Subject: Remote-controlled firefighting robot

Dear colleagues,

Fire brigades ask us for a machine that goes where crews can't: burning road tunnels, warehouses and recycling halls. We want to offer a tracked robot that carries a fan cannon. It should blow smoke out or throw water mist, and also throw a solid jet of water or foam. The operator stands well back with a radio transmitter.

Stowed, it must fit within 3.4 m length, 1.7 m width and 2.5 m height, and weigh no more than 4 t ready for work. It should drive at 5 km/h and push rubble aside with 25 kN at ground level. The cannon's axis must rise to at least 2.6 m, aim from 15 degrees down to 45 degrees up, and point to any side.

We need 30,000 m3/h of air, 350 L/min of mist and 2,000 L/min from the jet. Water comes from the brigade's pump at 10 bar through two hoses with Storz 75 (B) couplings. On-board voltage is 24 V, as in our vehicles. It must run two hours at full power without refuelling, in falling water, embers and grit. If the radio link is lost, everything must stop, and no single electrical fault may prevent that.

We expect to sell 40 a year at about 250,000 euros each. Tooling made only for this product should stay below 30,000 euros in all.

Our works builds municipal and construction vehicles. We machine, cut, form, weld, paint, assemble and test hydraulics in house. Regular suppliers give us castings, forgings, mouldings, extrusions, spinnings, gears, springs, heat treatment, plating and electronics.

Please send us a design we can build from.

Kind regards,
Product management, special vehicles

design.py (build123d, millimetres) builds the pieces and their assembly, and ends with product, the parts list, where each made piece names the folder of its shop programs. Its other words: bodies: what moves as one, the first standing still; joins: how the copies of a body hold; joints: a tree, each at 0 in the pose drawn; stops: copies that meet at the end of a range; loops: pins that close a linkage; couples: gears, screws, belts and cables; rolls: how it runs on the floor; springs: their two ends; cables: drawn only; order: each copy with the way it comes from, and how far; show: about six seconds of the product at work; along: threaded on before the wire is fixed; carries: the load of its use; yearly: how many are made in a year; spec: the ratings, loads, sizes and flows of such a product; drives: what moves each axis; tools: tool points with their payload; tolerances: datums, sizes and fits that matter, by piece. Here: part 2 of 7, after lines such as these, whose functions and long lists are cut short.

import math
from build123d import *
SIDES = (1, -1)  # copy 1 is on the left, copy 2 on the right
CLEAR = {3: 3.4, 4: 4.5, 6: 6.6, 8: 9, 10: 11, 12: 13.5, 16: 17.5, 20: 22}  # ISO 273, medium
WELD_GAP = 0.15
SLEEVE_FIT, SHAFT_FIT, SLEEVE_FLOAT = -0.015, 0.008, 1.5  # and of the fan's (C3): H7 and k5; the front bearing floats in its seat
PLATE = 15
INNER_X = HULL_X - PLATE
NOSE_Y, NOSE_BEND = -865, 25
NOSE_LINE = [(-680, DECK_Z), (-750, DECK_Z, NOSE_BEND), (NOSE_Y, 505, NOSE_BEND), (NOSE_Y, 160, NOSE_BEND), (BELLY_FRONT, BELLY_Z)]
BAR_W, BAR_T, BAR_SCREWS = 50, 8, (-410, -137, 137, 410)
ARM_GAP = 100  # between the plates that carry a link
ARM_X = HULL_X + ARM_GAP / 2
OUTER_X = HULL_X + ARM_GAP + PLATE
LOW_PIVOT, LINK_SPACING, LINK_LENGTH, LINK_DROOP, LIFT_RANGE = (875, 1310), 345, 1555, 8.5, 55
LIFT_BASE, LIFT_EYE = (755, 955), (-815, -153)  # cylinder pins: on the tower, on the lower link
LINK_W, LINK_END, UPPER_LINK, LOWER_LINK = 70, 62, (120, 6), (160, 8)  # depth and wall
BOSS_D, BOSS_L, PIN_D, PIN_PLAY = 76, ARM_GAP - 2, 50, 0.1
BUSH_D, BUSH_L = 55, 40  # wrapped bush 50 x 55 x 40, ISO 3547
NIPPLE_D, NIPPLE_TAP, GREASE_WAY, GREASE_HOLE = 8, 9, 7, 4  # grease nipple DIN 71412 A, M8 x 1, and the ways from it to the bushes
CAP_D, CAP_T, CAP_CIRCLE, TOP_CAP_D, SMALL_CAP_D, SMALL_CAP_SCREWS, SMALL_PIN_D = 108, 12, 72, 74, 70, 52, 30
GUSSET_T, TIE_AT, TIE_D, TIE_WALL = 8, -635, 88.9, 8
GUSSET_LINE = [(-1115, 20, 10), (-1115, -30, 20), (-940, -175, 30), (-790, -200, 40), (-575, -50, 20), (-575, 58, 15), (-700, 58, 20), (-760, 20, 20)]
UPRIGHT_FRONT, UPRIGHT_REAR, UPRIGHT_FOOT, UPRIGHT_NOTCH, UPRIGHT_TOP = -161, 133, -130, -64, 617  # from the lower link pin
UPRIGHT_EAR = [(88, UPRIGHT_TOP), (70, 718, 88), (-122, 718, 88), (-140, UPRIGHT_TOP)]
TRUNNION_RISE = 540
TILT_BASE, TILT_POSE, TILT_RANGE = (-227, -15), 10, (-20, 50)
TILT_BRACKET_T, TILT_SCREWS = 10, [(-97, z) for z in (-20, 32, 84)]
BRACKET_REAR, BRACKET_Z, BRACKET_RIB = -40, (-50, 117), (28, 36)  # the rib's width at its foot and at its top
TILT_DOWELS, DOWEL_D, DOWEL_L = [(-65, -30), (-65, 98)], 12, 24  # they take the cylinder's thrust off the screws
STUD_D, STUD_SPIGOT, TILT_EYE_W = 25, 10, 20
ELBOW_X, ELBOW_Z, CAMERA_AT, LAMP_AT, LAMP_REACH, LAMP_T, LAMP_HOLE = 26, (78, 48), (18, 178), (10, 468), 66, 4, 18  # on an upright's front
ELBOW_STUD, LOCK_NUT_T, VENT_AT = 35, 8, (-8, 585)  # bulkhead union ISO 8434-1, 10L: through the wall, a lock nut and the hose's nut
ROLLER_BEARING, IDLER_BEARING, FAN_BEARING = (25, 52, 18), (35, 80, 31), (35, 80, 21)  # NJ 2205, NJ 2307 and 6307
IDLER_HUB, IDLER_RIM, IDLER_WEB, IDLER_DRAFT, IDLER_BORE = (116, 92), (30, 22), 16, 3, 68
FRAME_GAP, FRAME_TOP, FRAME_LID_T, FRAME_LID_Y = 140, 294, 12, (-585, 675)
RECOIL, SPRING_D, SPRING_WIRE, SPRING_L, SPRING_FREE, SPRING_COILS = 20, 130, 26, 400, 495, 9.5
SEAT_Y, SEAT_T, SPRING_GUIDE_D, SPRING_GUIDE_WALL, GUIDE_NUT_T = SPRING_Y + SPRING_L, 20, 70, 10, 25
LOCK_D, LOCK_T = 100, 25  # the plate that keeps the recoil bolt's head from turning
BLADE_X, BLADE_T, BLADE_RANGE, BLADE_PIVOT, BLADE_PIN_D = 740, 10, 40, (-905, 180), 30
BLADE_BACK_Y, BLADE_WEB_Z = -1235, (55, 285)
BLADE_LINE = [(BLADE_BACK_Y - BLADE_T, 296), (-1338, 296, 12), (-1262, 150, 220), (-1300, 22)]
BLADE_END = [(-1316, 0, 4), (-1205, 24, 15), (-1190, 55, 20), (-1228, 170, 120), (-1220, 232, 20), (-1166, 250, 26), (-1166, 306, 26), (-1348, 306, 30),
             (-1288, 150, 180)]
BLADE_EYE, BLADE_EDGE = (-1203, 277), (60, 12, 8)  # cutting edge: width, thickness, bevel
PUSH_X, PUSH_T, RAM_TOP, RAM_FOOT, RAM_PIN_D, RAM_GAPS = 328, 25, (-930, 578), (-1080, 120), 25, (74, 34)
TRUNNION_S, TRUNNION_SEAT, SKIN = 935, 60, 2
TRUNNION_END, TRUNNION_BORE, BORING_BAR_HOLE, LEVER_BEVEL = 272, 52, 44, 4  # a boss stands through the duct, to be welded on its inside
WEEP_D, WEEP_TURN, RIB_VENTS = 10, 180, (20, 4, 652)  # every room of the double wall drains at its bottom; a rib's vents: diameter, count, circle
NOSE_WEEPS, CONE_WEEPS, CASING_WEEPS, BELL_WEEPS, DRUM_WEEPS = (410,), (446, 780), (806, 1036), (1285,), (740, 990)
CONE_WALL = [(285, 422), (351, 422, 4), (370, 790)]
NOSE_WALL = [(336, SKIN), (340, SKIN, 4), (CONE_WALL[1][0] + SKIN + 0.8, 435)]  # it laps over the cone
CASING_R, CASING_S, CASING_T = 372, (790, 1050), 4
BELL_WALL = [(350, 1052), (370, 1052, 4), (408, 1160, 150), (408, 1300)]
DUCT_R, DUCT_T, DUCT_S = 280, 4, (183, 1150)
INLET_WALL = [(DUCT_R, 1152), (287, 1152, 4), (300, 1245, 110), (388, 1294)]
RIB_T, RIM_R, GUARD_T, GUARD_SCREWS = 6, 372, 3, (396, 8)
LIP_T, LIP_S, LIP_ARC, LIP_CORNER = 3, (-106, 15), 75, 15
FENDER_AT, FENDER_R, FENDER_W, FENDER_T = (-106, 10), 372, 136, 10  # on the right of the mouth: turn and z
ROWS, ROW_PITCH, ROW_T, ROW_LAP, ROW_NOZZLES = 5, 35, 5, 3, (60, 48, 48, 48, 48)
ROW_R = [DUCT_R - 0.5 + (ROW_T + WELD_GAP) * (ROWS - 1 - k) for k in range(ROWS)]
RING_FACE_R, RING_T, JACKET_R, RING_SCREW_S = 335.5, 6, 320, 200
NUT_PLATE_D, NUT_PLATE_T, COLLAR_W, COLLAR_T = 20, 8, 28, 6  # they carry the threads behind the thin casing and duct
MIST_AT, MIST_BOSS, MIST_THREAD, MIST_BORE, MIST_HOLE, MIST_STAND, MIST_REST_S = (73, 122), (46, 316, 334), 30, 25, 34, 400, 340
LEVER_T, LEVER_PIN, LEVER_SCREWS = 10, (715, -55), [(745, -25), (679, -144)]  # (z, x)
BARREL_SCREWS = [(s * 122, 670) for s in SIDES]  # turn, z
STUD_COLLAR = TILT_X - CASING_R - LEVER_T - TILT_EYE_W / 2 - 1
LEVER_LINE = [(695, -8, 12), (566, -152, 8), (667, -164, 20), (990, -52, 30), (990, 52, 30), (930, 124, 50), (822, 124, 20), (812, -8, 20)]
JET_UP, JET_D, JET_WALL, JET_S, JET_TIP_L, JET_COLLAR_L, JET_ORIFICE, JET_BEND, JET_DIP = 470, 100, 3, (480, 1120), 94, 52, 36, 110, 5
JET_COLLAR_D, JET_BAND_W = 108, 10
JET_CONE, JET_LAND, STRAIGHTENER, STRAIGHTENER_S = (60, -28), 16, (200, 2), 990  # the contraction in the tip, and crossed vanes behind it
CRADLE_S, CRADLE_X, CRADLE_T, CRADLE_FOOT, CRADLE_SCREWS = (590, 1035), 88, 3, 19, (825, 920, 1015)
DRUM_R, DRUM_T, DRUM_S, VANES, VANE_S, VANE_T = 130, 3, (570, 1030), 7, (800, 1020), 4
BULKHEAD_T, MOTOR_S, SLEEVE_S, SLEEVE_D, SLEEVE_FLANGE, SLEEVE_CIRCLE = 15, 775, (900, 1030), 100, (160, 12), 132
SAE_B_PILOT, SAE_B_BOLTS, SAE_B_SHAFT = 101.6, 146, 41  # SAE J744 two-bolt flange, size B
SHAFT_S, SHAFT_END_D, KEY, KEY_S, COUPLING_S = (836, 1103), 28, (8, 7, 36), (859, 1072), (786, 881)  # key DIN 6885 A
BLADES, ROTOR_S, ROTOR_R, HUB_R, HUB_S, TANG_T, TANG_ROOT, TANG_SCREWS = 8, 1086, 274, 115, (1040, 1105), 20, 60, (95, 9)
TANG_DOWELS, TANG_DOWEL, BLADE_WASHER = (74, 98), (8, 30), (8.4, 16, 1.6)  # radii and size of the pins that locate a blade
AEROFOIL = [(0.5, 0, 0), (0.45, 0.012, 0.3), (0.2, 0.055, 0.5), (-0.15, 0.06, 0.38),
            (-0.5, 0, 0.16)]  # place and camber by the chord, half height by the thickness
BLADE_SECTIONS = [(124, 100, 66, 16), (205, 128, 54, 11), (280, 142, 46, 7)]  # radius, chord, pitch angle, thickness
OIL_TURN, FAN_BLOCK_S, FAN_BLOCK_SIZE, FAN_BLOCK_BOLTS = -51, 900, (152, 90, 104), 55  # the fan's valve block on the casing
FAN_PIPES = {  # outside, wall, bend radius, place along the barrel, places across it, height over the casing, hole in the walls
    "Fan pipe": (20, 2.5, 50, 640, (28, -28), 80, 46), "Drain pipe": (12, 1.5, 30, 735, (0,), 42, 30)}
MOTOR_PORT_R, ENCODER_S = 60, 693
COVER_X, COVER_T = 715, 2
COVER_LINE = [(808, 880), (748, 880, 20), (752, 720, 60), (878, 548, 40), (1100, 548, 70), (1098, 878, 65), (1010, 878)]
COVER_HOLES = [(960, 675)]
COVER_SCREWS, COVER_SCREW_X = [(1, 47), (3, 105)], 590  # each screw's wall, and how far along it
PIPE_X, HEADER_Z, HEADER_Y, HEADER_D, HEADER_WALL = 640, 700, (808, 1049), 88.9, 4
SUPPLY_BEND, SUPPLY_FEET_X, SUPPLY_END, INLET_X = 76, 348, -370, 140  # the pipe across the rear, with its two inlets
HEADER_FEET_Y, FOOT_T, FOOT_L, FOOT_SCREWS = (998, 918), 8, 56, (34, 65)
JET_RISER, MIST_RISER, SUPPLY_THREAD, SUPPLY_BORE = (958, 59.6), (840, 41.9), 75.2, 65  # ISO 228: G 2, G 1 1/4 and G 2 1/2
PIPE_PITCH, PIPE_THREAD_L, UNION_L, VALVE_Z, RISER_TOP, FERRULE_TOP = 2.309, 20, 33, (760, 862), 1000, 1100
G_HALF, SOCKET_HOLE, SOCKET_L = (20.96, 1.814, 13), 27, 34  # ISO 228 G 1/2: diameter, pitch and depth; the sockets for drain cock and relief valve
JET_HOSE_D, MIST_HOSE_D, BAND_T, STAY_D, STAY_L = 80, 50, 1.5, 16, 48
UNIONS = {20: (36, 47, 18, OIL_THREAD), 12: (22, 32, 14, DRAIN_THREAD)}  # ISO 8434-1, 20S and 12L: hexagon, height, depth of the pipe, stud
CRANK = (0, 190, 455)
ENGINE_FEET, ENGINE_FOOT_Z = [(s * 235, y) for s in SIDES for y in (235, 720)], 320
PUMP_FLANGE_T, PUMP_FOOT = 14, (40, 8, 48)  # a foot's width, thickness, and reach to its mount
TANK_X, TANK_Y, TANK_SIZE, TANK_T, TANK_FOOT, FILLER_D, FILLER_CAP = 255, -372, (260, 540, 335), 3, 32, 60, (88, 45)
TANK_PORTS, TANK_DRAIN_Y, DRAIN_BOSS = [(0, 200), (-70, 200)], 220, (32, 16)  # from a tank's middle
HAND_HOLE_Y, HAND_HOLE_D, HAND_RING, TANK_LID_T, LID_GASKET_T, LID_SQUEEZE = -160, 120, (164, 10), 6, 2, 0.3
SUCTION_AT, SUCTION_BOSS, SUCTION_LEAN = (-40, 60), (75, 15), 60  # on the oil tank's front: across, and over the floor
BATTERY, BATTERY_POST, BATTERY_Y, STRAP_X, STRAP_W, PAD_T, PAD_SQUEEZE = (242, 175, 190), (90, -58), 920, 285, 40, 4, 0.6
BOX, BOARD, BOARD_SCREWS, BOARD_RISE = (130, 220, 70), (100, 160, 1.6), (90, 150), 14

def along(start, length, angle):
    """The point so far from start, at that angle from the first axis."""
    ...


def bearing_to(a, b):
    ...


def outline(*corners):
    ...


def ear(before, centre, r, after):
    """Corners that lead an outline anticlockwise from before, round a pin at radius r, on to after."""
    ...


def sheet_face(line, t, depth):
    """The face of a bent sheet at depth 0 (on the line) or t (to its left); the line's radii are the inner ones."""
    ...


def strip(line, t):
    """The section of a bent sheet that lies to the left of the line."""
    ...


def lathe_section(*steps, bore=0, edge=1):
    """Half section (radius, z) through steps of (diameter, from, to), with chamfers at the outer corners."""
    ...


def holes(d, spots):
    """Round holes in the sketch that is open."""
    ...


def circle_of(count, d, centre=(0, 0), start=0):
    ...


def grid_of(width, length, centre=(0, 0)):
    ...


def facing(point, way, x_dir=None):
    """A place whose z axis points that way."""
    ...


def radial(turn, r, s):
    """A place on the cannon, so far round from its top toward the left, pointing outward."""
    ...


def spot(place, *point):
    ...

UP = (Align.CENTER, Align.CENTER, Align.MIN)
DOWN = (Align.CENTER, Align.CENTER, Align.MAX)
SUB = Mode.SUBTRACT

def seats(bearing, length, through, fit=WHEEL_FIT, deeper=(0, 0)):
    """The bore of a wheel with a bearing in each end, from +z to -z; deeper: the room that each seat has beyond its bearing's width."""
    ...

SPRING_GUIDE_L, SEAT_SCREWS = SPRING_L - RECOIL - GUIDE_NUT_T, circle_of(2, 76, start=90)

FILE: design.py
def make_spring_seat():
    with BuildPart() as part:
        with BuildSketch():
            Circle(SPRING_D / 2)
            Circle(10.2, mode=SUB)
            add(holes(8, SEAT_SCREWS), mode=SUB)
        extrude(amount=SEAT_T)
    return part.part


def make_bolt_lock():  # the bolt's head slides in it as the idler recoils
    with BuildPart() as part:
        with BuildSketch():
            Circle(LOCK_D / 2)
            add(hexagon(HEX_HEADS[20][0] + 0.8), mode=SUB)
            add(holes(CLEAR[8], SEAT_SCREWS), mode=SUB)
        extrude(amount=LOCK_T)
    return part.part


# Blade

EDGE_PLACE = Pos(0, *BLADE_LINE[-1]) * Rot(bearing_to(BLADE_LINE[-1], BLADE_LINE[-2]), 0, 0)  # y runs up the blade's face


def make_mouldboard():
    with BuildPart() as part:
        with BuildSketch(Plane.YZ):
            add(strip(BLADE_LINE, BLADE_T))
        extrude(amount=BLADE_X, both=True)
    return part.part


def make_blade_back():
    toe = spot(EDGE_PLACE, 0, 10, -BLADE_T)[1:]
    heel = along(toe, (BLADE_BACK_Y - toe[0]) / math.sin(math.radians(bearing_to(BLADE_LINE[-1], BLADE_LINE[-2]))),
                 bearing_to(BLADE_LINE[-1], BLADE_LINE[-2]) - 90)
    with BuildPart() as part:
        with BuildSketch(Plane.YZ):
            add(strip([toe, (*heel, 12), (BLADE_BACK_Y, BLADE_LINE[0][1])], BLADE_T))
        extrude(amount=BLADE_X, both=True)
    return part.part


def make_cutting_edge():
    width, thick, bevel = BLADE_EDGE
    with BuildPart() as part:
        with BuildSketch(Plane.YZ):
            add(outline((bevel, 0), (width, 0), (width, thick), (0, thick), (0, bevel)))
        extrude(amount=BLADE_X, both=True)
    return part.part


def make_blade_end():
    with BuildPart() as part:
        with BuildSketch(Plane.YZ):
            add(outline(*BLADE_END))
            add(holes(26, [BLADE_EYE]), mode=SUB)
        extrude(amount=PLATE / 2, both=True)
    return part.part


def lug(before, pin, r, after, bore, t=PLATE, base=(), clamps=()):
    """A plate with one pin hole, which stands on the edge from after to before."""
    with BuildPart() as part:
        with BuildSketch(Plane.YZ):
            add(outline(before, *ear(before, pin, r, after), after, *base))
            add(holes(bore, [pin]), mode=SUB)
            if clamps:
                add(holes(CLEAR[8], clamps), mode=SUB)
        extrude(amount=t / 2, both=True)
    return part.part


PUSH_CLAMPS = [(-1190, 130), (-990, 180)]  # it is screwed down by these for boring


def make_push_arm():  # bored for a wrapped bush 30 x 34 x 20
    return lug((BLADE_BACK_Y, BLADE_WEB_Z[0]), BLADE_PIVOT, 38, (BLADE_BACK_Y, BLADE_WEB_Z[1]), BLADE_PIN_D + 4, PUSH_T, clamps=PUSH_CLAMPS)


def make_blade_lug():  # its throat clears the cylinder's gland with the rod right in
    return lug((BLADE_BACK_Y, BLADE_WEB_Z[0]), RAM_FOOT, 30, (BLADE_BACK_Y + 60, 155, 40), RAM_PIN_D + 0.3,
               base=[(BLADE_BACK_Y + u, BLADE_WEB_Z[1]) for u in (20, 0)])


def make_nose_lug():  # it reaches round the nose's lower bend
    bend, r = NOSE_BEND + PLATE, 34
    chin = NOSE_LINE[3][1] + bend / math.tan(math.radians(90 - bearing_to(*NOSE_LINE[3:])) / 2) - bend
    return lug((BLADE_PIVOT[0] - r, 255, 30), BLADE_PIVOT, r, (NOSE_Y + bend, chin - 12), BLADE_PIN_D + 0.3,
               base=[(NOSE_Y + bend, chin), (NOSE_Y, chin, bend), (NOSE_Y, 330)])


def make_ram_lug():
    return lug(along(NOSE_LINE[2], 137, 45), RAM_TOP, 28, (NOSE_Y, 462), RAM_PIN_D + 0.3, base=[sheet_face(NOSE_LINE, PLATE, 0)[2]])


# Arms and uprights; a link lies along -y from its pivot

def link_half(depth, wall):
    """One of the two channels that are welded into a box."""
    with BuildPart() as part:
        with BuildSketch(Plane.XZ.offset(-LINK_END)):
            add(strip([(0, -depth / 2), (LINK_W / 2, -depth / 2, wall + 2), (LINK_W / 2, depth / 2, wall + 2), (0, depth / 2)], wall))
        extrude(amount=LINK_LENGTH + 2 * LINK_END)
        with BuildSketch(Plane.YZ):
            add(holes(BOSS_D + 2 * WELD_GAP, [(0, 0), (-LINK_LENGTH, 0)]))
        extrude(amount=LINK_W, mode=SUB)
    return part.part


def make_upper_link_half():
    return link_half(*UPPER_LINK)


def make_lower_link_half():
    return link_half(*LOWER_LINK)


def bushed_boss(length, bushed):
    r, b, c = BOSS_D / 2, BUSH_D / 2, TRUNNION_BORE / 2
    with BuildPart() as part:
        with BuildSketch(Plane.XZ):
            far = [(b, 0.8), (b + 0.8, 0)] if bushed == length else [(b, length - bushed), (c, length - bushed), (c, 0.8), (c + 0.8, 0)]
            add(outline((r - 1, 0), (r, 1), (r, length - 1), (r - 1, length), (b + 0.8, length), (b, length - 0.8), *far))
        revolve(axis=Axis.Z)
    return part.part


def make_link_boss():
    return bushed_boss(BOSS_L, BOSS_L)


def make_gusset():
    with BuildPart() as part:
        with BuildSketch(Plane.YZ):
            add(outline(*GUSSET_LINE))
            add(holes(SMALL_PIN_D + 0.3, [LIFT_EYE]), mode=SUB)
        extrude(amount=GUSSET_T / 2, both=True)
    return part.part


TIE_X = ARM_X - LINK_W / 2 - GUSSET_T


def make_arm_tie():
    with BuildPart() as part:
        with BuildSketch(Plane.YZ):
            Circle(TIE_D / 2)
            Circle(TIE_D / 2 - TIE_WALL, mode=SUB)
        extrude(amount=TIE_X, both=True)
    return part.part


UPRIGHT_PINS = [(0, 0), (0, LINK_SPACING), (0, TRUNNION_RISE)]


def make_upright_outer_plate():
    with BuildPart() as part:
        with BuildSketch(Plane.YZ):
            add(outline((UPRIGHT_FRONT, UPRIGHT_FOOT, 3), (UPRIGHT_REAR, UPRIGHT_FOOT, 3), (UPRIGHT_REAR, UPRIGHT_TOP, 3), *UPRIGHT_EAR,
                        (UPRIGHT_FRONT, UPRIGHT_TOP, 3)))
            add(holes(PIN_D, UPRIGHT_PINS), mode=SUB)
            add(holes(8, [p for pin in UPRIGHT_PINS for p in circle_of(6, CAP_CIRCLE, pin)]), mode=SUB)
        extrude(amount=PLATE / 2, both=True)
    return part.part


def make_upright_inner_plate():
    with BuildPart() as part:
        with BuildSketch(Plane.YZ):
            add(outline((UPRIGHT_FRONT, UPRIGHT_NOTCH, 3), (UPRIGHT_REAR, UPRIGHT_NOTCH, 3), (UPRIGHT_REAR, UPRIGHT_TOP, 3), (UPRIGHT_FRONT, UPRIGHT_TOP, 3)))
            add(holes(PIN_D, UPRIGHT_PINS), mode=SUB)
            add(holes(10, TILT_SCREWS), mode=SUB)
            add(holes(DOWEL_D, TILT_DOWELS), mode=SUB)
        extrude(amount=PLATE / 2, both=True)
    return part.part


FRONT_Y, LID_Z = UPRIGHT_FRONT + 4, UPRIGHT_TOP - 4


def upright_front(side, more=()):
    w = side * ARM_GAP / 2
    with BuildPart() as part:
        with BuildSketch(Plane.XZ):
            add(outline((-w, UPRIGHT_NOTCH), (0, UPRIGHT_NOTCH, 25), (0, UPRIGHT_FOOT), (w, UPRIGHT_FOOT), (w, LID_Z), (-w, LID_Z)))
            for d, spots in ((16.5, [(side * ELBOW_X, z) for z in ELBOW_Z]), *more):
                add(holes(d, spots), mode=SUB)
        extrude(amount=-PLATE)
    return part.part


def make_left_upright_front():
    return upright_front(1, [(16, [CAMERA_AT]), (LAMP_HOLE, [LAMP_AT]), (CLEAR[8], [VENT_AT])])


def make_right_upright_front():
    return upright_front(-1)


GLAND_AT = (-22, -115)


def make_upright_lid():
    with BuildPart() as part:
        with BuildSketch():
            add(outline((-ARM_GAP / 2, FRONT_Y + PLATE), (ARM_GAP / 2, FRONT_Y + PLATE), (ARM_GAP / 2, UPRIGHT_REAR - 4), (-ARM_GAP / 2, UPRIGHT_REAR - 4)))
            add(holes(20, [GLAND_AT]), mode=SUB)
        extrude(amount=-PLATE)
    return part.part


def make_lamp_bracket():
    w, inboard, stay, top, low = ARM_GAP / 2 - 2, -64, 14, 70, -64
    with BuildPart() as part:
        with BuildSketch(Plane.YZ):
            add(strip([(LAMP_REACH, top), (0, top, 4), (0, low, 4), (LAMP_REACH, low)], LAMP_T))
        extrude(amount=-inboard, both=True)
        with BuildSketch(Plane.XZ):
            add(outline((inboard, top), (inboard, top - 16, 10), (-w, -30, 30), (-stay, low + 14, 4), (-stay, low), (stay, low), (stay, low + 14, 4), (w, -34, 25),
                        (w, top)))
            add(holes(16.5, [(LAMP_AT[0], 0)]), mode=SUB)
        extrude(amount=-LAMP_REACH, mode=Mode.INTERSECT)
        with BuildSketch(Plane.XY.offset(top)):
            add(outline((inboard, 16), (-w, LAMP_REACH - 8), (-w, LAMP_REACH), (inboard, LAMP_REACH)))
        extrude(amount=-LAMP_T, mode=SUB)
    return part.part


def make_tilt_bracket():
    with BuildPart() as part:
        with BuildSketch(Plane.YZ):
            throat, heel = (UPRIGHT_FRONT - 6, 40, 12), (BRACKET_REAR, BRACKET_Z[0], 6)
            add(outline(heel, (BRACKET_REAR, BRACKET_Z[1], 6), (UPRIGHT_FRONT - 6, BRACKET_Z[1], 6), throat, *ear(throat, TILT_BASE, 34, heel)))
            add(holes(CLEAR[10], TILT_SCREWS), mode=SUB)
            add(holes(DOWEL_D, TILT_DOWELS), mode=SUB)
            add(holes(STUD_D + 0.3, [TILT_BASE]), mode=SUB)
        extrude(amount=TILT_BRACKET_T / 2, both=True)
    return part.part


def make_bracket_rib():
    low, high = BRACKET_Z[0] + 6, BRACKET_Z[1] - 6
    with BuildPart() as part:
        with BuildSketch(Plane.XZ):
            add(outline((0, low), (0, high), (-BRACKET_RIB[1], high, 3), (-BRACKET_RIB[0], low, 3)))
        extrude(amount=TILT_BRACKET_T / 2, both=True)
    return part.part


CIRCLIPS = {25: (1.2, 23.9), 30: (1.5, 28.6)}  # DIN 471: thickness, groove diameter
STUD_GROOVE = STUD_COLLAR + TILT_EYE_W + 2


def make_cylinder_stud():
    groove = CIRCLIPS[STUD_D][1]
    with BuildPart() as part:
        with BuildSketch(Plane.XZ):
            add(lathe_section((STUD_D, -STUD_SPIGOT, 0), (36, 0, STUD_COLLAR), (STUD_D - 0.05, STUD_COLLAR, STUD_GROOVE + 5), edge=0.5))
            add(lathe_section((36, STUD_GROOVE, STUD_GROOVE + 1.5), bore=groove, edge=0), mode=SUB)
        revolve(axis=Axis.Z)
    return part.part


PIN_L = ARM_GAP + 2 * PLATE
TRUNNION_PIN_L = PIN_L + 50


GREASE_Z = -PLATE - ARM_GAP / 2  # between the two bushes


def grease_way():
    """What is drilled out of a pin: from the nipple in its head down the middle, and out across it."""
    return [rod(NIPPLE_D, (0, 0, CAP_T), (0, 0, CAP_T - NIPPLE_TAP)), rod(GREASE_WAY, (0, 0, CAP_T), (0, 0, GREASE_Z - 3)),
            rod(GREASE_HOLE, (-PIN_D, 0, GREASE_Z), (PIN_D, 0, GREASE_Z))]


def capped_pin(d, length, cap, screws, greased=True):
    with BuildPart() as part:
        with BuildSketch(Plane.XZ):
            add(lathe_section((d - PIN_PLAY, -length, 0), (cap, 0, CAP_T), edge=1.5))
        revolve(axis=Axis.Z)
        with BuildSketch():
            add(holes(CLEAR[8], screws))
        extrude(amount=CAP_T, mode=SUB)
        with Locations((0, 0, -length)):
            Cone(2.3, 0, 4, align=UP, mode=SUB)  # centre hole
        if greased:
            add(grease_way(), mode=SUB)
    return part.part


def make_arm_pin():
    return capped_pin(PIN_D, PIN_L + 2, CAP_D, circle_of(6, CAP_CIRCLE))

def make_trunnion_pin():
    return capped_pin(PIN_D, TRUNNION_PIN_L, CAP_D, circle_of(6, CAP_CIRCLE), greased=False)  # its nipple is on the boss


def make_cylinder_pin():
    return capped_pin(SMALL_PIN_D, PIN_L + 2, SMALL_CAP_D, circle_of(2, SMALL_CAP_SCREWS))


TOP_PIN_TAP = (24, 31)


def make_top_pin():  # its head is inboard
    with BuildPart() as part:
        with BuildSketch(Plane.XZ):
            add(lathe_section((PIN_D - PIN_PLAY, 0.5 - PIN_L, 0), (TOP_CAP_D, 0, CAP_T), edge=1.5))
        revolve(axis=Axis.Z)
        with Locations((0, 0, 0.5 - PIN_L)):
            Cylinder(5, TOP_PIN_TAP[0], align=UP, mode=SUB)
            Cylinder(4.25, TOP_PIN_TAP[1], align=UP, mode=SUB)
        add(grease_way(), mode=SUB)
    return part.part


def make_top_cap():
    with BuildPart() as part:
        with BuildSketch():
            Circle(TOP_CAP_D / 2)
            Circle(CLEAR[10] / 2, mode=SUB)
        extrude(amount=CAP_T)
    return part.part


# Cannon

def wall_place(wall, turn, s):
    """A place on the last straight of a spun wall, pointing outward."""
    (r0, s0), (r1, s1) = wall[-2][:2], wall[-1]
    return radial(turn, r0 + (r1 - r0) * (s - s0) / (s1 - s0), s)


def spun(wall, openings=()):
    """A spun shell with radial holes (diameter, turn, z); the wall is its inside, from the centre hole outward."""
    with BuildPart() as part:
        with BuildSketch(Plane.XZ):
            add(strip(wall[::-1], SKIN))
        revolve(axis=Axis.Z)
        for d, turn, z in openings:
            with Locations(wall_place(wall, turn, z)):
                Cylinder(d / 2, 16, mode=SUB)
    return part.part


def rolled(r, t, z0, z1, openings=()):
    """A rolled ring of inner radius r, with radial holes (diameter, turn, z)."""
    with BuildPart() as part:
        with BuildSketch(Plane.XY.offset(z0)):
            Circle(r + t)
            Circle(r, mode=SUB)
        extrude(amount=z1 - z0)
        for d in {o[0] for o in openings}:
            with Locations(*[radial(turn, r, z) for size, turn, z in openings if size == d]):
                Cylinder(d / 2, 30, mode=SUB)
    return part.part


def flat_ring(inner, outer, t, more=()):
    with BuildPart() as part:
        with BuildSketch():
            Circle(outer)
            if inner:
                Circle(inner, mode=SUB)
            for d, spots in more:
                add(holes(d, spots), mode=SUB)
        extrude(amount=t)
    return part.part


def weeps(places):
    return [(WEEP_D, WEEP_TURN, s) for s in places]


def pipe_holes(r):
    """(diameter, turn, z) of the holes for the fan motor's pipes in a wall of that radius, and last for its encoder's lead."""
    return [*[(hole, OIL_TURN + math.degrees(math.asin(v / r)), s) for _, _, _, s, lanes, _, hole in FAN_PIPES.values() for v in lanes],
            (FAN_PIPES["Drain pipe"][-1], OIL_TURN, ENCODER_S)]


NOSE_OPENINGS = [(MIST_HOLE, *MIST_AT), *weeps(NOSE_WEEPS)]
CONE_PIPE_HOLES = pipe_holes(wall_place(CONE_WALL, 0, FAN_PIPES["Fan pipe"][3]).position.X)
CONE_OPENINGS = [*[(CLEAR[8], *p) for p in BARREL_SCREWS], *CONE_PIPE_HOLES, *weeps(CONE_WEEPS)]


def make_nose_cone():
    return spun(NOSE_WALL, NOSE_OPENINGS)


def make_barrel_cone():
    return spun(CONE_WALL, CONE_OPENINGS)


def make_inlet_bell():
    return spun(BELL_WALL, weeps(BELL_WEEPS))


def make_inlet_ring():
    return spun(INLET_WALL)


TRUNNION_HOLES = [(BOSS_D + 2 * WELD_GAP, s * 90, TRUNNION_S) for s in SIDES]
RING_SCREW_TURNS = [30 + 60 * k for k in range(6)]
BLOCK_SCREWS = [(OIL_TURN, FAN_BLOCK_S + s * FAN_BLOCK_BOLTS) for s in SIDES]
CRADLE_HOLES = [(s * CRADLE_FOOT, z) for s in SIDES for z in CRADLE_SCREWS]


def make_fan_casing():
    screw_holes = [(CLEAR[6], *p) for p in CRADLE_HOLES] + [(CLEAR[8], *p) for p in BLOCK_SCREWS]
    return rolled(CASING_R - CASING_T, CASING_T, *CASING_S, [*TRUNNION_HOLES, *weeps(CASING_WEEPS), *screw_holes])


def make_fan_duct():
    return rolled(DUCT_R, DUCT_T, *DUCT_S, [*TRUNNION_HOLES, *pipe_holes(DUCT_R), *[(CLEAR[6], turn, RING_SCREW_S) for turn in RING_SCREW_TURNS]])


def make_duct_collar():
    return rolled(DUCT_R + DUCT_T + WELD_GAP, COLLAR_T, RING_SCREW_S - COLLAR_W / 2, RING_SCREW_S + COLLAR_W / 2,
                  [(6, turn, RING_SCREW_S) for turn in RING_SCREW_TURNS])


def make_small_nut_plate():  # tapped M6
    return flat_ring(3, NUT_PLATE_D / 2, NUT_PLATE_T)


def make_large_nut_plate():  # tapped M8
    return flat_ring(4, NUT_PLATE_D / 2, NUT_PLATE_T)


def make_duct_rib():
    return flat_ring(DUCT_R + DUCT_T + WELD_GAP, CASING_R - CASING_T - WELD_GAP, RIB_T, [(RIB_VENTS[0], circle_of(*RIB_VENTS[1:], start=45))])


GUARD_HOLES = circle_of(GUARD_SCREWS[1], 2 * GUARD_SCREWS[0], start=22.5)


def make_bell_rim():
    return flat_ring(RIM_R, BELL_WALL[-1][0] - WELD_GAP, RIB_T, [(6, GUARD_HOLES)])


def make_inlet_guard():
    with BuildPart() as part:
        with BuildSketch():
            Circle(BELL_WALL[-1][0])
            for r in range(70, 370, 16):
                with PolarLocations(0, 8, 22.5):
                    gap = math.degrees(4 / r)
                    add(Face(Wire([Edge.make_three_point_arc(*[along((0, 0), r, a) for a in (gap, 22.5, 45 - gap)]),
                                   Edge.make_line(along((0, 0), r, 45 - gap), along((0, 0), r + 12, 45 - gap)),
                                   Edge.make_three_point_arc(*[along((0, 0), r + 12, a) for a in (45 - gap, 22.5, gap)]),
                                   Edge.make_line(along((0, 0), r + 12, gap), along((0, 0), r, gap))])), mode=SUB)
            add(holes(CLEAR[6], GUARD_HOLES), mode=SUB)
        extrude(amount=GUARD_T)
    return part.part


def make_lip_guard():
    r = nose_radius(LIP_S[1]) + 0.05
    with BuildPart() as part:
        with BuildSketch(Plane.XZ.rotated((0, 0, 180 - LIP_ARC / 2))):
            add(outline((r, LIP_S[0]), (r + LIP_T, LIP_S[0]), (r + LIP_T, LIP_S[1]), (r, LIP_S[1])))
        revolve(axis=Axis.Z, revolution_arc=LIP_ARC)
        fillet(part.edges().filter_by(GeomType.LINE).group_by(Axis.Z)[0], LIP_CORNER)
    return part.part


def make_nose_fender():
    w, r = FENDER_W / 2, nose_radius(FENDER_AT[1] + FENDER_T)
    with BuildPart() as part:
        with BuildSketch():
            add(outline((r - 20, -w - 4), (FENDER_R - 7, 8 - w, 16), (FENDER_R + 2, 0, 200), (FENDER_R - 7, w - 8, 16), (r - 20, w + 4)))
            Circle(r, mode=SUB)
        extrude(amount=FENDER_T)
    return part.part


TRUNNION_BOSS_L = INNER_X - 1 - TRUNNION_END


def make_trunnion_boss():
    boss, z = bushed_boss(TRUNNION_BOSS_L, TRUNNION_SEAT), TRUNNION_BOSS_L - BUSH_L / 2
    with BuildPart() as part:
        add(boss)
        add(rod(NIPPLE_D, (0, 0, z), (BOSS_D, 0, z)), mode=SUB)
    return part.part


def make_tilt_lever(bevelled=True):
    with BuildPart() as part:
        with BuildSketch(Plane.ZX):
            add(outline(*LEVER_LINE))
            add(holes(BOSS_D + 2 * WELD_GAP, [(TRUNNION_S, 0)]), mode=SUB)
            add(holes(STUD_D + 0.3, [LEVER_PIN]), mode=SUB)
            add(holes(8, LEVER_SCREWS), mode=SUB)  # for the welding jig; screws blank them
        extrude(amount=LEVER_T / 2, both=True)
        if bevelled:  # room for the boss's weld to the casing, and a groove for its own
            chamfer([e for e in part.edges().filter_by(GeomType.CIRCLE) if abs(e.radius - BOSS_D / 2 - WELD_GAP) < 0.01], LEVER_BEVEL)
    return part.part


def nozzle_spots(row):
    """(turn, z) of each nozzle in a row; the bands' seams lie at the top."""
    return [((k + 0.5) * 360 / ROW_NOZZLES[row], ROW_PITCH * row + 16) for k in range(ROW_NOZZLES[row])]


def nozzle_band(row):
    last = row == ROWS - 1
    screws = [(CLEAR[6], turn, RING_SCREW_S) for turn in RING_SCREW_TURNS] if last else []
    return rolled(ROW_R[row] - ROW_T, ROW_T, max(ROW_PITCH * row - ROW_LAP, 0), RING_SCREW_S + 14 if last else ROW_PITCH * (row + 1),
                  [(10, *p) for p in nozzle_spots(row)] + screws)


def make_first_nozzle_band():
    return nozzle_band(0)


def make_second_nozzle_band():
    return nozzle_band(1)


def make_third_nozzle_band():
    return nozzle_band(2)


def make_fourth_nozzle_band():
    return nozzle_band(3)


def make_fifth_nozzle_band():
    return nozzle_band(4)


def make_ring_face():
    return flat_ring(ROW_R[0] + WELD_GAP, RING_FACE_R, RING_T)


def make_ring_jacket():
    return rolled(JACKET_R, DUCT_T, RING_T, ROWS * ROW_PITCH, [(MIST_BOSS[0] + 2 * WELD_GAP, *MIST_AT)])


def make_ring_back():
    return flat_ring(ROW_R[-1] + WELD_GAP, JACKET_R + DUCT_T, RING_T)


def make_mist_boss():
    with BuildPart() as part:
        with BuildSketch(Plane.XZ):
            add(lathe_section((MIST_BOSS[0], 0, MIST_BOSS[2] - MIST_BOSS[1]), bore=MIST_THREAD))
        revolve(axis=Axis.Z)
    return part.part


def nose_radius(s):
    (r0, s0, _), (r1, s1) = NOSE_WALL[1:]
    return r0 + SKIN + (r1 - r0) * (s - s0) / (s1 - s0)


def barrel_radius(s):
    (r0, s0, _), (r1, s1) = CONE_WALL[1:]
    return nose_radius(s) if s < s0 else min(r0 + SKIN + (r1 - r0) * (s - s0) / (s1 - s0), CASING_R)


def on_barrel(turn, s):
    """A place on the barrel's skin, pointing out of it."""
    slope = bearing_to((s - 5, barrel_radius(s - 5)), (s + 5, barrel_radius(s + 5)))
    return radial(turn, barrel_radius(s), s) * Rot(0, slope, 0)


REST_R = nose_radius(MIST_REST_S + 20)


def make_hose_rest():
    with BuildPart() as part:
        with BuildSketch(Plane.XZ):
            top = MIST_STAND - MIST_HOSE_D / 2 - 2 - REST_R
            add(outline((0, 0), (20, 0), (20, 4), (12, top), (0, top)))
        revolve(axis=Axis.Z)
    return part.part


LIGHT_BOLTS = [(nose_radius(40) + 17, s) for s in (36, 60)]  # (radius, z)


def make_light_lug():
    with BuildPart() as part:
        with BuildSketch(Plane.XZ):
            top = LIGHT_BOLTS[0][0] + 13
            add(outline((nose_radius(12), 12), (top, 22, 8), (top, 74, 8), (nose_radius(100), 100)))
            add(holes(CLEAR[8], LIGHT_BOLTS), mode=SUB)
        extrude(amount=-RIB_T)
    return part.part


# Fan

VANE_TURNS = [360 * k / VANES + 26 for k in range(VANES)]
DRUM_HOLES = [*pipe_holes(DRUM_R), *[(BORING_BAR_HOLE, turn, s) for _, turn, s in TRUNNION_HOLES],
              *[(WEEP_D, WEEP_TURN - 6, s) for s in DRUM_WEEPS]]  # the weep holes lie beside the lowest vane
DRUM_SCREWS = circle_of(4, 2 * DRUM_R - 28, start=45)
SLEEVE_SCREWS = circle_of(6, SLEEVE_CIRCLE)
SLEEVE_SEAT = SLEEVE_S[1] - SLEEVE_FLANGE[1]
DRUM_BORE = DRUM_R - DRUM_T - WELD_GAP


def make_motor_drum():
    return rolled(DRUM_R - DRUM_T, DRUM_T, *DRUM_S, DRUM_HOLES)


def pipe_ends(name):
    """Where a pipe starts in its union on the motor, its corner, and where it ends in the union on the valve block; x is outward."""
    d, _, _, s, _, rise, _ = FAN_PIPES[name]
    stand = UNIONS[d][1] - UNIONS[d][2]
    return (MOTOR_PORT_R + stand, s), (CASING_R + rise, s), (CASING_R + rise, FAN_BLOCK_S - FAN_BLOCK_SIZE[0] / 2 - stand)


def bent_pipe(name):
    (d, wall, bend), (first, corner, last) = FAN_PIPES[name][:3], pipe_ends(name)
    with BuildPart() as part:
        with BuildLine(Plane.XZ):
            FilletPolyline(first, corner, last, radius=bend)
        with BuildSketch(Plane((first[0], 0, first[1]), z_dir=(1, 0, 0))):
            Circle(d / 2)
            Circle(d / 2 - wall, mode=SUB)
        sweep()
    return part.part


def make_fan_pipe():  # 400 bar
    return bent_pipe("Fan pipe")


def make_drain_pipe():  # from the top of the motor's case
    return bent_pipe("Drain pipe")


def make_stator_vane():
    with BuildPart() as part:
        with BuildSketch(Plane.XZ):
            add(outline((DRUM_R, VANE_S[0] - 40), (DUCT_R - 0.1, VANE_S[0]), (DUCT_R - 0.1, VANE_S[1] - 15), (DRUM_R, VANE_S[1])))
        extrude(amount=VANE_T / 2, both=True)
    return part.part


def make_motor_bulkhead():
    return flat_ring(SAE_B_PILOT / 2, DRUM_BORE, BULKHEAD_T, [(12, circle_of(2, SAE_B_BOLTS)), (CLEAR[8], DRUM_SCREWS)])


def make_spindle_bulkhead():
    return flat_ring(SLEEVE_D / 2, DRUM_BORE, BULKHEAD_T, [(8, SLEEVE_SCREWS)])


def make_drum_ring():
    return flat_ring(DRUM_R - 28, DRUM_BORE, RIB_T, [(6, DRUM_SCREWS)])


def make_drum_cover():
    return flat_ring(0, DRUM_R, SKIN, [(CLEAR[6], DRUM_SCREWS)])


SLEEVE_L, SLEEVE_MID = SLEEVE_S[1] - SLEEVE_S[0], sum(SLEEVE_S) / 2


def make_bearing_sleeve():
    r, flange, z = SLEEVE_D / 2 - 0.025, SLEEVE_FLANGE[0] / 2, SLEEVE_L / 2
    with BuildPart() as part:
        with BuildSketch(Plane.XZ):
            add(outline((r - 1, -z), (r, 1 - z), (r, z - SLEEVE_FLANGE[1]), (flange, z - SLEEVE_FLANGE[1]), (flange, z - 1), (flange - 1, z),
                        *seats(FAN_BEARING, SLEEVE_L, IDLER_BORE, SLEEVE_FIT, (0, SLEEVE_FLOAT))))
        revolve(axis=Axis.Z)
        with BuildSketch(Plane.XY.offset(z)):
            add(holes(CLEAR[8], SLEEVE_SCREWS))
        extrude(amount=-SLEEVE_FLANGE[1], mode=SUB)
    return part.part


def make_bearing_cap():
    return flat_ring(35, SLEEVE_FLANGE[0] / 2, CASING_T, [(CLEAR[8], SLEEVE_SCREWS)])


SHAFT_TAP, KEY_DEPTH = (22, 29), (4, 3.3)


def make_fan_shaft():
    journal, width, end = FAN_BEARING[0] + SHAFT_FIT, FAN_BEARING[2], SHAFT_END_D - 0.03
    stops = (SHAFT_S[0], COUPLING_S[1], SLEEVE_S[0] + width, SLEEVE_S[1] - width, HUB_S[0], SHAFT_S[1])
    with BuildPart() as part:
        with BuildSketch(Plane.XZ):
            add(lathe_section(*zip((end, journal, 45, journal, end), stops, stops[1:]), edge=0.8))
        revolve(axis=Axis.Z)
        with BuildSketch(Plane.YZ.offset(SHAFT_END_D / 2)):
            with Locations(*[(0, z) for z in KEY_S]):
                SlotOverall(KEY[2], KEY[0], rotation=90)
        extrude(amount=-KEY_DEPTH[0], mode=SUB)
        with Locations((0, 0, SHAFT_S[1])):
            Cylinder(5, SHAFT_TAP[0], align=DOWN, mode=SUB)
            Cylinder(4.25, SHAFT_TAP[1], align=DOWN, mode=SUB)
    return part.part


HUB_FACE, HUB_BOSS = ROTOR_S - TANG_T / 2, 70
TANG_HOLES = [along((0, 0), TANG_SCREWS[0], 360 * k / BLADES + s * TANG_SCREWS[1]) for k in range(BLADES) for s in SIDES]
DOWEL_HOLES = [along((0, 0), r, 360 * k / BLADES) for k in range(BLADES) for r in TANG_DOWELS]
# The blades are weighed and fitted in matched opposite pairs; the rotor is then balanced to ISO 21940 G 6.3 (240 g mm)
# by changing washers under the blade screws for heavier ones


def make_fan_hub():
    with BuildPart() as part:
        with BuildSketch(Plane.XZ):
            add(lathe_section((HUB_BOSS, HUB_S[0], HUB_FACE - 16), (2 * HUB_R, HUB_FACE - 16, HUB_FACE), (HUB_BOSS, HUB_FACE, HUB_S[1]), bore=SHAFT_END_D))
        revolve(axis=Axis.Z)
        with BuildSketch(Plane.XY.offset(HUB_S[0])):
            Rectangle(SHAFT_END_D / 2 + KEY_DEPTH[1], KEY[0], align=(Align.MIN, Align.CENTER))
            add(holes(8, TANG_HOLES))
            add(holes(TANG_DOWEL[0], DOWEL_HOLES))
        extrude(amount=HUB_S[1] - HUB_S[0], mode=SUB)
    return part.part


def make_clamp_disc():
    return flat_ring(HUB_BOSS / 2 + 0.2, HUB_R, ROW_T, [(CLEAR[8], TANG_HOLES)])


def make_shaft_washer():
    return flat_ring(CLEAR[10] / 2, 25, ROW_T)


def aerofoil(chord, thick):
    """A cambered section about its middle, the leading edge toward +x."""
    upper, lower = ([(u * chord, c * chord + s * h * thick) for u, c, h in AEROFOIL] for s in SIDES)
    return Face(Wire([Edge.make_spline([Vector(*p) for p in upper[::-1] + lower[1:]]), Edge.make_line(lower[-1], upper[-1])]))


def make_fan_blade(dowelled=True):
    sector, inner = 360 / BLADES - 0.6, DRUM_R - 10
    with BuildPart() as part:
        for r, chord, pitch, thick in BLADE_SECTIONS:
            with BuildSketch(Plane.YZ.offset(r)):
                add(aerofoil(chord, thick), rotation=pitch)
        loft()
        Cylinder(ROTOR_R, 200, mode=Mode.INTERSECT)
        with BuildSketch(Plane.XZ.rotated((0, 0, -sector / 2))):
            add(outline((TANG_ROOT, -TANG_T / 2), (inner, -TANG_T / 2), (inner, -50), (DRUM_R + 1, -50), (DRUM_R + 1, 50), (inner, 50), (inner, TANG_T / 2),
                        (TANG_ROOT, TANG_T / 2)))
        revolve(axis=Axis.Z, revolution_arc=sector)
        with BuildSketch():
            add(holes(CLEAR[8], TANG_HOLES[:2]))
            if dowelled:
                add(holes(TANG_DOWEL[0], DOWEL_HOLES[:2]))
            Rectangle(2 * TANG_ROOT, 2 * TANG_ROOT)
        extrude(amount=TANG_T / 2, both=True, mode=SUB)
    return part.part


# Jet pipe

def make_jet_pipe():
    with BuildPart() as part:
        Cylinder(JET_D / 2, JET_S[1] - JET_S[0], align=UP)
        Cylinder(JET_D / 2 - JET_WALL, JET_S[1] - JET_S[0], align=UP, mode=SUB)
    return part.part


JET_SPIGOT = JET_D / 2 - JET_WALL - 0.3


def make_jet_tip():  # a smooth-bore nozzle; its orifice lies back in the mouth, which guards it
    (inlet, throat), face = JET_CONE, JET_CONE[1] - JET_LAND
    with BuildPart() as part:
        with BuildSketch(Plane.XZ):
            add(outline((40, -JET_TIP_L), (45, -JET_TIP_L), (46, 1 - JET_TIP_L), (49.5, -8), (49.5, 0), (JET_SPIGOT, 0), (JET_SPIGOT, inlet - 1),
                        (JET_SPIGOT - 1, inlet), (44, inlet), (JET_ORIFICE / 2, throat), (JET_ORIFICE / 2, face), (39, face), (39, 1 - JET_TIP_L)))
        revolve(axis=Axis.Z)
    return part.part


def make_jet_collar():
    r, bore = JET_COLLAR_D / 2, 43.5
    with BuildPart() as part:
        with BuildSketch(Plane.XZ):
            add(outline((bore, -15), (JET_SPIGOT - 1, -15), (JET_SPIGOT, -14), (JET_SPIGOT, 0), (r - 1, 0), (r, 1), (r, JET_COLLAR_L - 1),
                        (r - 1, JET_COLLAR_L), (JET_SPIGOT, JET_COLLAR_L), (bore, JET_COLLAR_L - 20)))
        revolve(axis=Axis.Z)
    return part.part


def make_straightener_vane():  # two are slotted into a cross, which takes the elbow's swirl out of the water
    length, t = STRAIGHTENER
    with BuildPart() as part:
        with BuildSketch(Plane.XZ):
            Rectangle(JET_D - 2 * (JET_WALL + WELD_GAP), length)
            Rectangle(t + 2 * WELD_GAP, length, align=(Align.CENTER, Align.MIN), mode=SUB)
        extrude(amount=t / 2, both=True)
    return part.part


def make_jet_cradle():
    top = JET_UP - JET_D / 2
    foot = along((0, 0), CASING_R, CRADLE_FOOT)
    knee = along(foot, (foot[1] - CRADLE_X) / math.cos(math.radians(CRADLE_FOOT)), CRADLE_FOOT - 90)
    half = [(top - CRADLE_T, CRADLE_X, 3), (*knee, 3), along(foot, 14, CRADLE_FOOT + 90)]
    with BuildPart() as part:
        with BuildSketch(Plane.XY.offset(CRADLE_S[0])):
            add(strip(half[::-1] + [(c[0], -c[1], *c[2:]) for c in half], CRADLE_T))
        extrude(amount=CRADLE_S[1] - CRADLE_S[0])
        with BuildSketch(Plane.XZ):
            with Locations(((top + knee[0]) / 2, sum(CRADLE_S) / 2)), GridLocations(0, 105, 1, 4):
                SlotOverall(76, 14, rotation=90)
        extrude(amount=CRADLE_X + CRADLE_T + 1, both=True, mode=SUB)
        with Locations(*[radial(turn, CASING_R, z) for turn, z in CRADLE_HOLES]):
            Cylinder(CLEAR[6] / 2, 10, mode=SUB)
    return part.part


# Water supply and pipe covers

COVER_BACK = COVER_LINE[4][0]


def cover_screw_places(side):
    """On the front and the bottom wall of a pipe cover, pointing outward."""
    walls = [(COVER_LINE[k], run, bearing_to(*COVER_LINE[k:k + 2])) for k, run in COVER_SCREWS]
    return [facing((side * COVER_SCREW_X, *along(corner, run, heading)), (0, *along((0, 0), 1, heading - 90))) for corner, run, heading in walls]


def cover_wall(side):
    with BuildPart() as part:
        with BuildSketch(Plane.YZ.offset(side * (OUTER_X + 1))):
            add(strip(COVER_LINE, COVER_T))
        extrude(amount=side * (COVER_X - COVER_T - OUTER_X - 1))
        with Locations(*cover_screw_places(side)):
            Cylinder(CLEAR[8] / 2, 10, mode=SUB)
        if side > 0:
            with BuildSketch(Plane.XZ.offset(-COVER_BACK)):  # the supply elbow
                with Locations((PIPE_X - 60, HEADER_Z)):
                    SlotCenterToCenter(120, 98)
            extrude(amount=20, both=True, mode=SUB)
    return part.part


def make_left_cover_wall():
    return cover_wall(1)


def make_right_cover_wall():
    return cover_wall(-1)


def make_cover_face():
    with BuildPart() as part:
        with BuildSketch(Plane.YZ):
            add(outline(*sheet_face(COVER_LINE, COVER_T, 0)))
            add(holes(CLEAR[8], COVER_HOLES), mode=SUB)
        extrude(amount=COVER_T / 2, both=True)
    return part.part


def make_cover_tab():
    with BuildPart() as part:
        with BuildSketch():
            reach = COVER_SCREW_X - OUTER_X
            add(outline((-reach, -16), (14, -16, 6), (14, 16, 6), (-reach, 16)))
            Circle(4, mode=SUB)
        extrude(amount=-BAR_T)
    return part.part


def make_water_header():
    with BuildPart() as part:
        with BuildSketch(Plane.XZ.offset(-HEADER_Y[0])):
            Circle(HEADER_D / 2)
            Circle(HEADER_D / 2 - HEADER_WALL, mode=SUB)
        extrude(amount=HEADER_Y[0] - HEADER_Y[1])
        for y, d in (JET_RISER, MIST_RISER):
            with Locations((0, y, 0)):
                Cylinder(d / 2 + WELD_GAP, HEADER_D, align=UP, mode=SUB)
    return part.part


SUPPLY_Y, SUPPLY_X = HEADER_Y[1] + SUPPLY_BEND, (SUPPLY_END, PIPE_X - SUPPLY_BEND)


def make_supply_pipe():
    with BuildPart() as part:
        with BuildSketch(Plane.YZ.offset(SUPPLY_X[0])):
            Circle(HEADER_D / 2)
            Circle(HEADER_D / 2 - HEADER_WALL, mode=SUB)
        extrude(amount=SUPPLY_X[1] - SUPPLY_X[0])
        with Locations(*[(s * INLET_X, 0, 0) for s in SIDES]):
            Cylinder(SUPPLY_THREAD / 2 + WELD_GAP, HEADER_D, align=UP, mode=SUB)
        add(rod(SOCKET_HOLE, (0, -HEADER_D, 0), (0, HEADER_D, 0)), mode=SUB)
    return part.part


def make_header_cap():
    return flat_ring(0, HEADER_D / 2, RIB_T)


def make_header_foot():  # its web ends below the union nuts, so that these and their spanner turn over it
    x, web = OUTER_X - PIPE_X, VALVE_Z[0] - HEADER_Z - 4
    with BuildPart() as part:
        with BuildSketch():
            add(strip([(x, FOOT_L), (x, 0, 12), (web, 0)], FOOT_T))
        extrude(amount=80, both=True)
        with BuildSketch(Plane.XZ):
            add(outline((x, -80), (x + 22, -80), (x + 46, -web), (web, -web, 25), (web, web, 25), (x + 46, web), (x + 22, 80), (x, 80)))
            Circle(HEADER_D / 2 + WELD_GAP, mode=SUB)
        extrude(amount=-FOOT_L, mode=Mode.INTERSECT)
        with BuildSketch(Plane.YZ.offset(x)):
            add(holes(CLEAR[10], [(FOOT_SCREWS[0], v * FOOT_SCREWS[1]) for v in SIDES]))
        extrude(amount=FOOT_T, mode=SUB)
    return part.part


def pipe_end(d, length, wall=5):
    """A length of thick tube that takes a pipe thread."""
    with BuildPart() as part:
        with BuildSketch(Plane.XZ):
            add(lathe_section((d, 0, length), bore=round(d) - 2 * wall, edge=1.5))
        revolve(axis=Axis.Z)
    return part.part


NIPPLE_FOOT, SPIGOT_FOOT = HEADER_Z + 22, SUPPLY_Y + 20
NIPPLE_L, RISER_L, SUPPLY_L = VALVE_Z[0] + PIPE_THREAD_L - NIPPLE_FOOT, RISER_TOP - VALVE_Z[1] + PIPE_THREAD_L, 60


def make_jet_nipple():
    return pipe_end(JET_RISER[1], NIPPLE_L)


def make_mist_nipple():
    return pipe_end(MIST_RISER[1], NIPPLE_L)


def make_large_riser():
    return pipe_end(JET_RISER[1], RISER_L)


def make_small_riser():
    return pipe_end(MIST_RISER[1], RISER_L)


def make_supply_spigot():
    return pipe_end(SUPPLY_THREAD, SUPPLY_L)


def make_hose_stay():
    with BuildPart() as part:
        Cylinder(STAY_D / 2, STAY_L, align=UP)
    return part.part


# Pump feet, tanks, battery strap and control board

def make_pump_foot():  # a pair stands on rubber mounts under the tail of the pumps
    (width, t, reach), rise = PUMP_FOOT, CRANK[2] - ENGINE_FOOT_Z
    with BuildPart() as part:
        with BuildSketch(Plane.YZ):
            add(strip([(-reach - 24, 0), (0, 0, 10), (0, rise + 22)], t))
        extrude(amount=width / 2, both=True)
        add([rod(CLEAR[12], (0, 0, rise), (0, -t, rise)), rod(CLEAR[12], (0, -reach, 0), (0, -reach, t))], mode=SUB)
    return part.part


def tank_half(openings):
    """Top and one side of a tank, with holes (diameter, spots) in the top; the other half is the same fold, turned over."""
    w, l, h = (v / 2 for v in TANK_SIZE)
    with BuildPart() as part:
        with BuildSketch(Plane.XZ):
            add(strip([(w, h), (-w, h, TANK_T), (-w, TANK_T - h)], TANK_T))
        extrude(amount=l - TANK_T, both=True)
        with BuildSketch(Plane.XY.offset(h)):
            for d, spots in openings:
                add(holes(d, spots))
        extrude(amount=-TANK_T, mode=SUB)
    return part.part


HAND_HOLE_SCREWS = circle_of(6, (HAND_HOLE_D + HAND_RING[0]) / 2, start=30)

def make_tank_top():
    return tank_half([(FILLER_D, [(0, 0)]), (40, TANK_PORTS), (HAND_HOLE_D, [(0, HAND_HOLE_Y)]),
                      (CLEAR[8], [(x, y + HAND_HOLE_Y) for x, y in HAND_HOLE_SCREWS])])


def make_tank_bottom():
    return tank_half([(DRAIN_BOSS[0] + 2 * WELD_GAP, [(0, TANK_DRAIN_Y)])])


def tank_end(suction):
    with BuildPart() as part:
        with BuildSketch(Plane.YZ):
            add(strip([(-TANK_T, TANK_SIZE[2] + 9), (-TANK_T, 0, TANK_T), (TANK_FOOT, 0)], TANK_T))
        extrude(amount=TANK_SIZE[0] / 2 + 4, both=True)
        with BuildSketch():
            add(holes(CLEAR[10], [(s * (TANK_SIZE[0] / 2 - 40), TANK_FOOT / 2) for s in SIDES]))
        extrude(amount=TANK_T, mode=SUB)
        if suction:
            with BuildSketch(Plane.XZ):
                add(holes(SUCTION_BOSS[0] + 2 * WELD_GAP, [(-SUCTION_AT[0], SUCTION_AT[1])]))
            extrude(amount=TANK_T, mode=SUB)
    return part.part


def make_tank_end():
    return tank_end(False)


def make_suction_end():
    return tank_end(True)


def hand_hole_ring(bore, t, screw):
    return flat_ring(bore / 2, HAND_RING[0] / 2, t, [(screw, HAND_HOLE_SCREWS)])


def make_hand_hole_ring():  # under the tank's top; through it the tank is cleaned after welding and in service
    return hand_hole_ring(HAND_HOLE_D, HAND_RING[1], 8)


def make_tank_lid():
    return hand_hole_ring(0, TANK_LID_T, CLEAR[8])


def make_battery_frame():
    with BuildPart() as part:
        with BuildSketch():
            RectangleRounded(2 * BATTERY[0] + 24, BATTERY[1] + 24, 8)
            Rectangle(2 * BATTERY[0] + 1, BATTERY[1] + 1, mode=SUB)
        extrude(amount=FRAME_LID_T)
    return part.part


def make_battery_strap():
    x = BATTERY[0] + 14
    half = [(x, BATTERY[2] + PAD_T - PAD_SQUEEZE, 3), (x, 0, 3), (STRAP_X + 16, 0)]
    with BuildPart() as part:
        with BuildSketch(Plane.XZ):
            add(strip([(-c[0], *c[1:]) for c in half[::-1]] + half, TANK_T))
        extrude(amount=STRAP_W / 2, both=True)
        with BuildSketch():
            add(holes(CLEAR[10], [(s * STRAP_X, 0) for s in SIDES]))
        extrude(amount=TANK_T, mode=SUB)
    return part.part


BOARD_HOLES = grid_of(*BOARD_SCREWS) + circle_of(2, BOARD_SCREWS[0])


def make_control_board():
    with BuildPart() as part:
        with BuildSketch():
            Rectangle(*BOARD[:2])
            add(holes(3.2, BOARD_HOLES), mode=SUB)
        extrude(amount=BOARD[2])
    return part.part


# Bought parts

HEX_HEADS = {8: (13, 5.3), 10: (16, 6.4), 12: (18, 7.5), 16: (24, 10), 20: (30, 12.5)}
SOCKET_HEADS = {3: (5.5, 2.5), 4: (7, 3), 8: (13, 6), 10: (16, 8), 12: (18, 10)}
BUTTON_HEADS = {6: (10.5, 3.3, 4), 8: (14, 4.4, 5)}
CABLE_GLANDS, GLAND_Z = [19 * (k - 3.5) for k in range(8)], 48


def hexagon(across_flats):
    return outline(*circle_of(6, across_flats / math.cos(math.pi / 6)))


def block(x0, x1, y0, y1, z0, z1, edge=0):
    solid = Solid.make_box(x1 - x0, y1 - y0, z1 - z0, Plane((x0, y0, z0)))
    return solid.chamfer(edge, None, solid.edges()) if edge else solid


def rod(d, start, end):
    return Solid.make_cylinder(d / 2, math.dist(start, end), Plane(start, z_dir=Vector(end) - Vector(start)))


def make_screw(name):
    standard, size = name.split(" M")
    d, length = map(int, size.split("x"))
    with BuildPart() as part:
        with BuildSketch(Plane.XZ):
            add(outline((0, 0), (0, -length), (0.42 * d, -length), (d / 2, 0.08 * d - length), (d / 2, 0)))
        revolve(axis=Axis.Z)
        if standard == "ISO4017":
            with BuildSketch():
                add(hexagon(HEX_HEADS[d][0]))
            extrude(amount=HEX_HEADS[d][1])
        else:
            head, top, key = {"ISO4762": lambda: (SOCKET_HEADS[d][0], d, SOCKET_HEADS[d][1]), "ISO7380": lambda: BUTTON_HEADS[d],
                              "ISO4026": lambda: (0, 0, d / 2)}[standard]()
            if head:
                with BuildSketch(Plane.XZ):
                    add(outline((0, 0), (head / 2, 0), (head / 2, top, 0.85 * top if standard == "ISO7380" else 0.1 * d), (0, top)))
                revolve(axis=Axis.Z)
            with BuildSketch(Plane.XY.offset(top)):
                add(hexagon(key))
            extrude(amount=-0.55 * (top or d), mode=SUB)
    return part.part


def make_nut(d, height):
    with BuildPart() as part:
        with BuildSketch():
            add(hexagon(HEX_HEADS[d][0]))
            Circle(d / 2, mode=SUB)
        extrude(amount=height)
    return part.part


def make_spring_pin(d, length):
    tube = make_ring(0.6 * d, d, length, 0.1 * d)
    with BuildPart() as part:
        add(tube)
        add(block(-0.7, 0.7, -d, 0, 0, length), mode=SUB)
    return part.part


def make_grease_nipple():
    with BuildPart() as part:
        with BuildSketch(Plane.XZ):
            add(lathe_section((NIPPLE_D, -5.5, 0), (4.5, 0, 6), (6.5, 6, 9.5), edge=0.8))
        revolve(axis=Axis.Z)
        with BuildSketch():
            add(hexagon(9))
        extrude(amount=3)
    return part.part
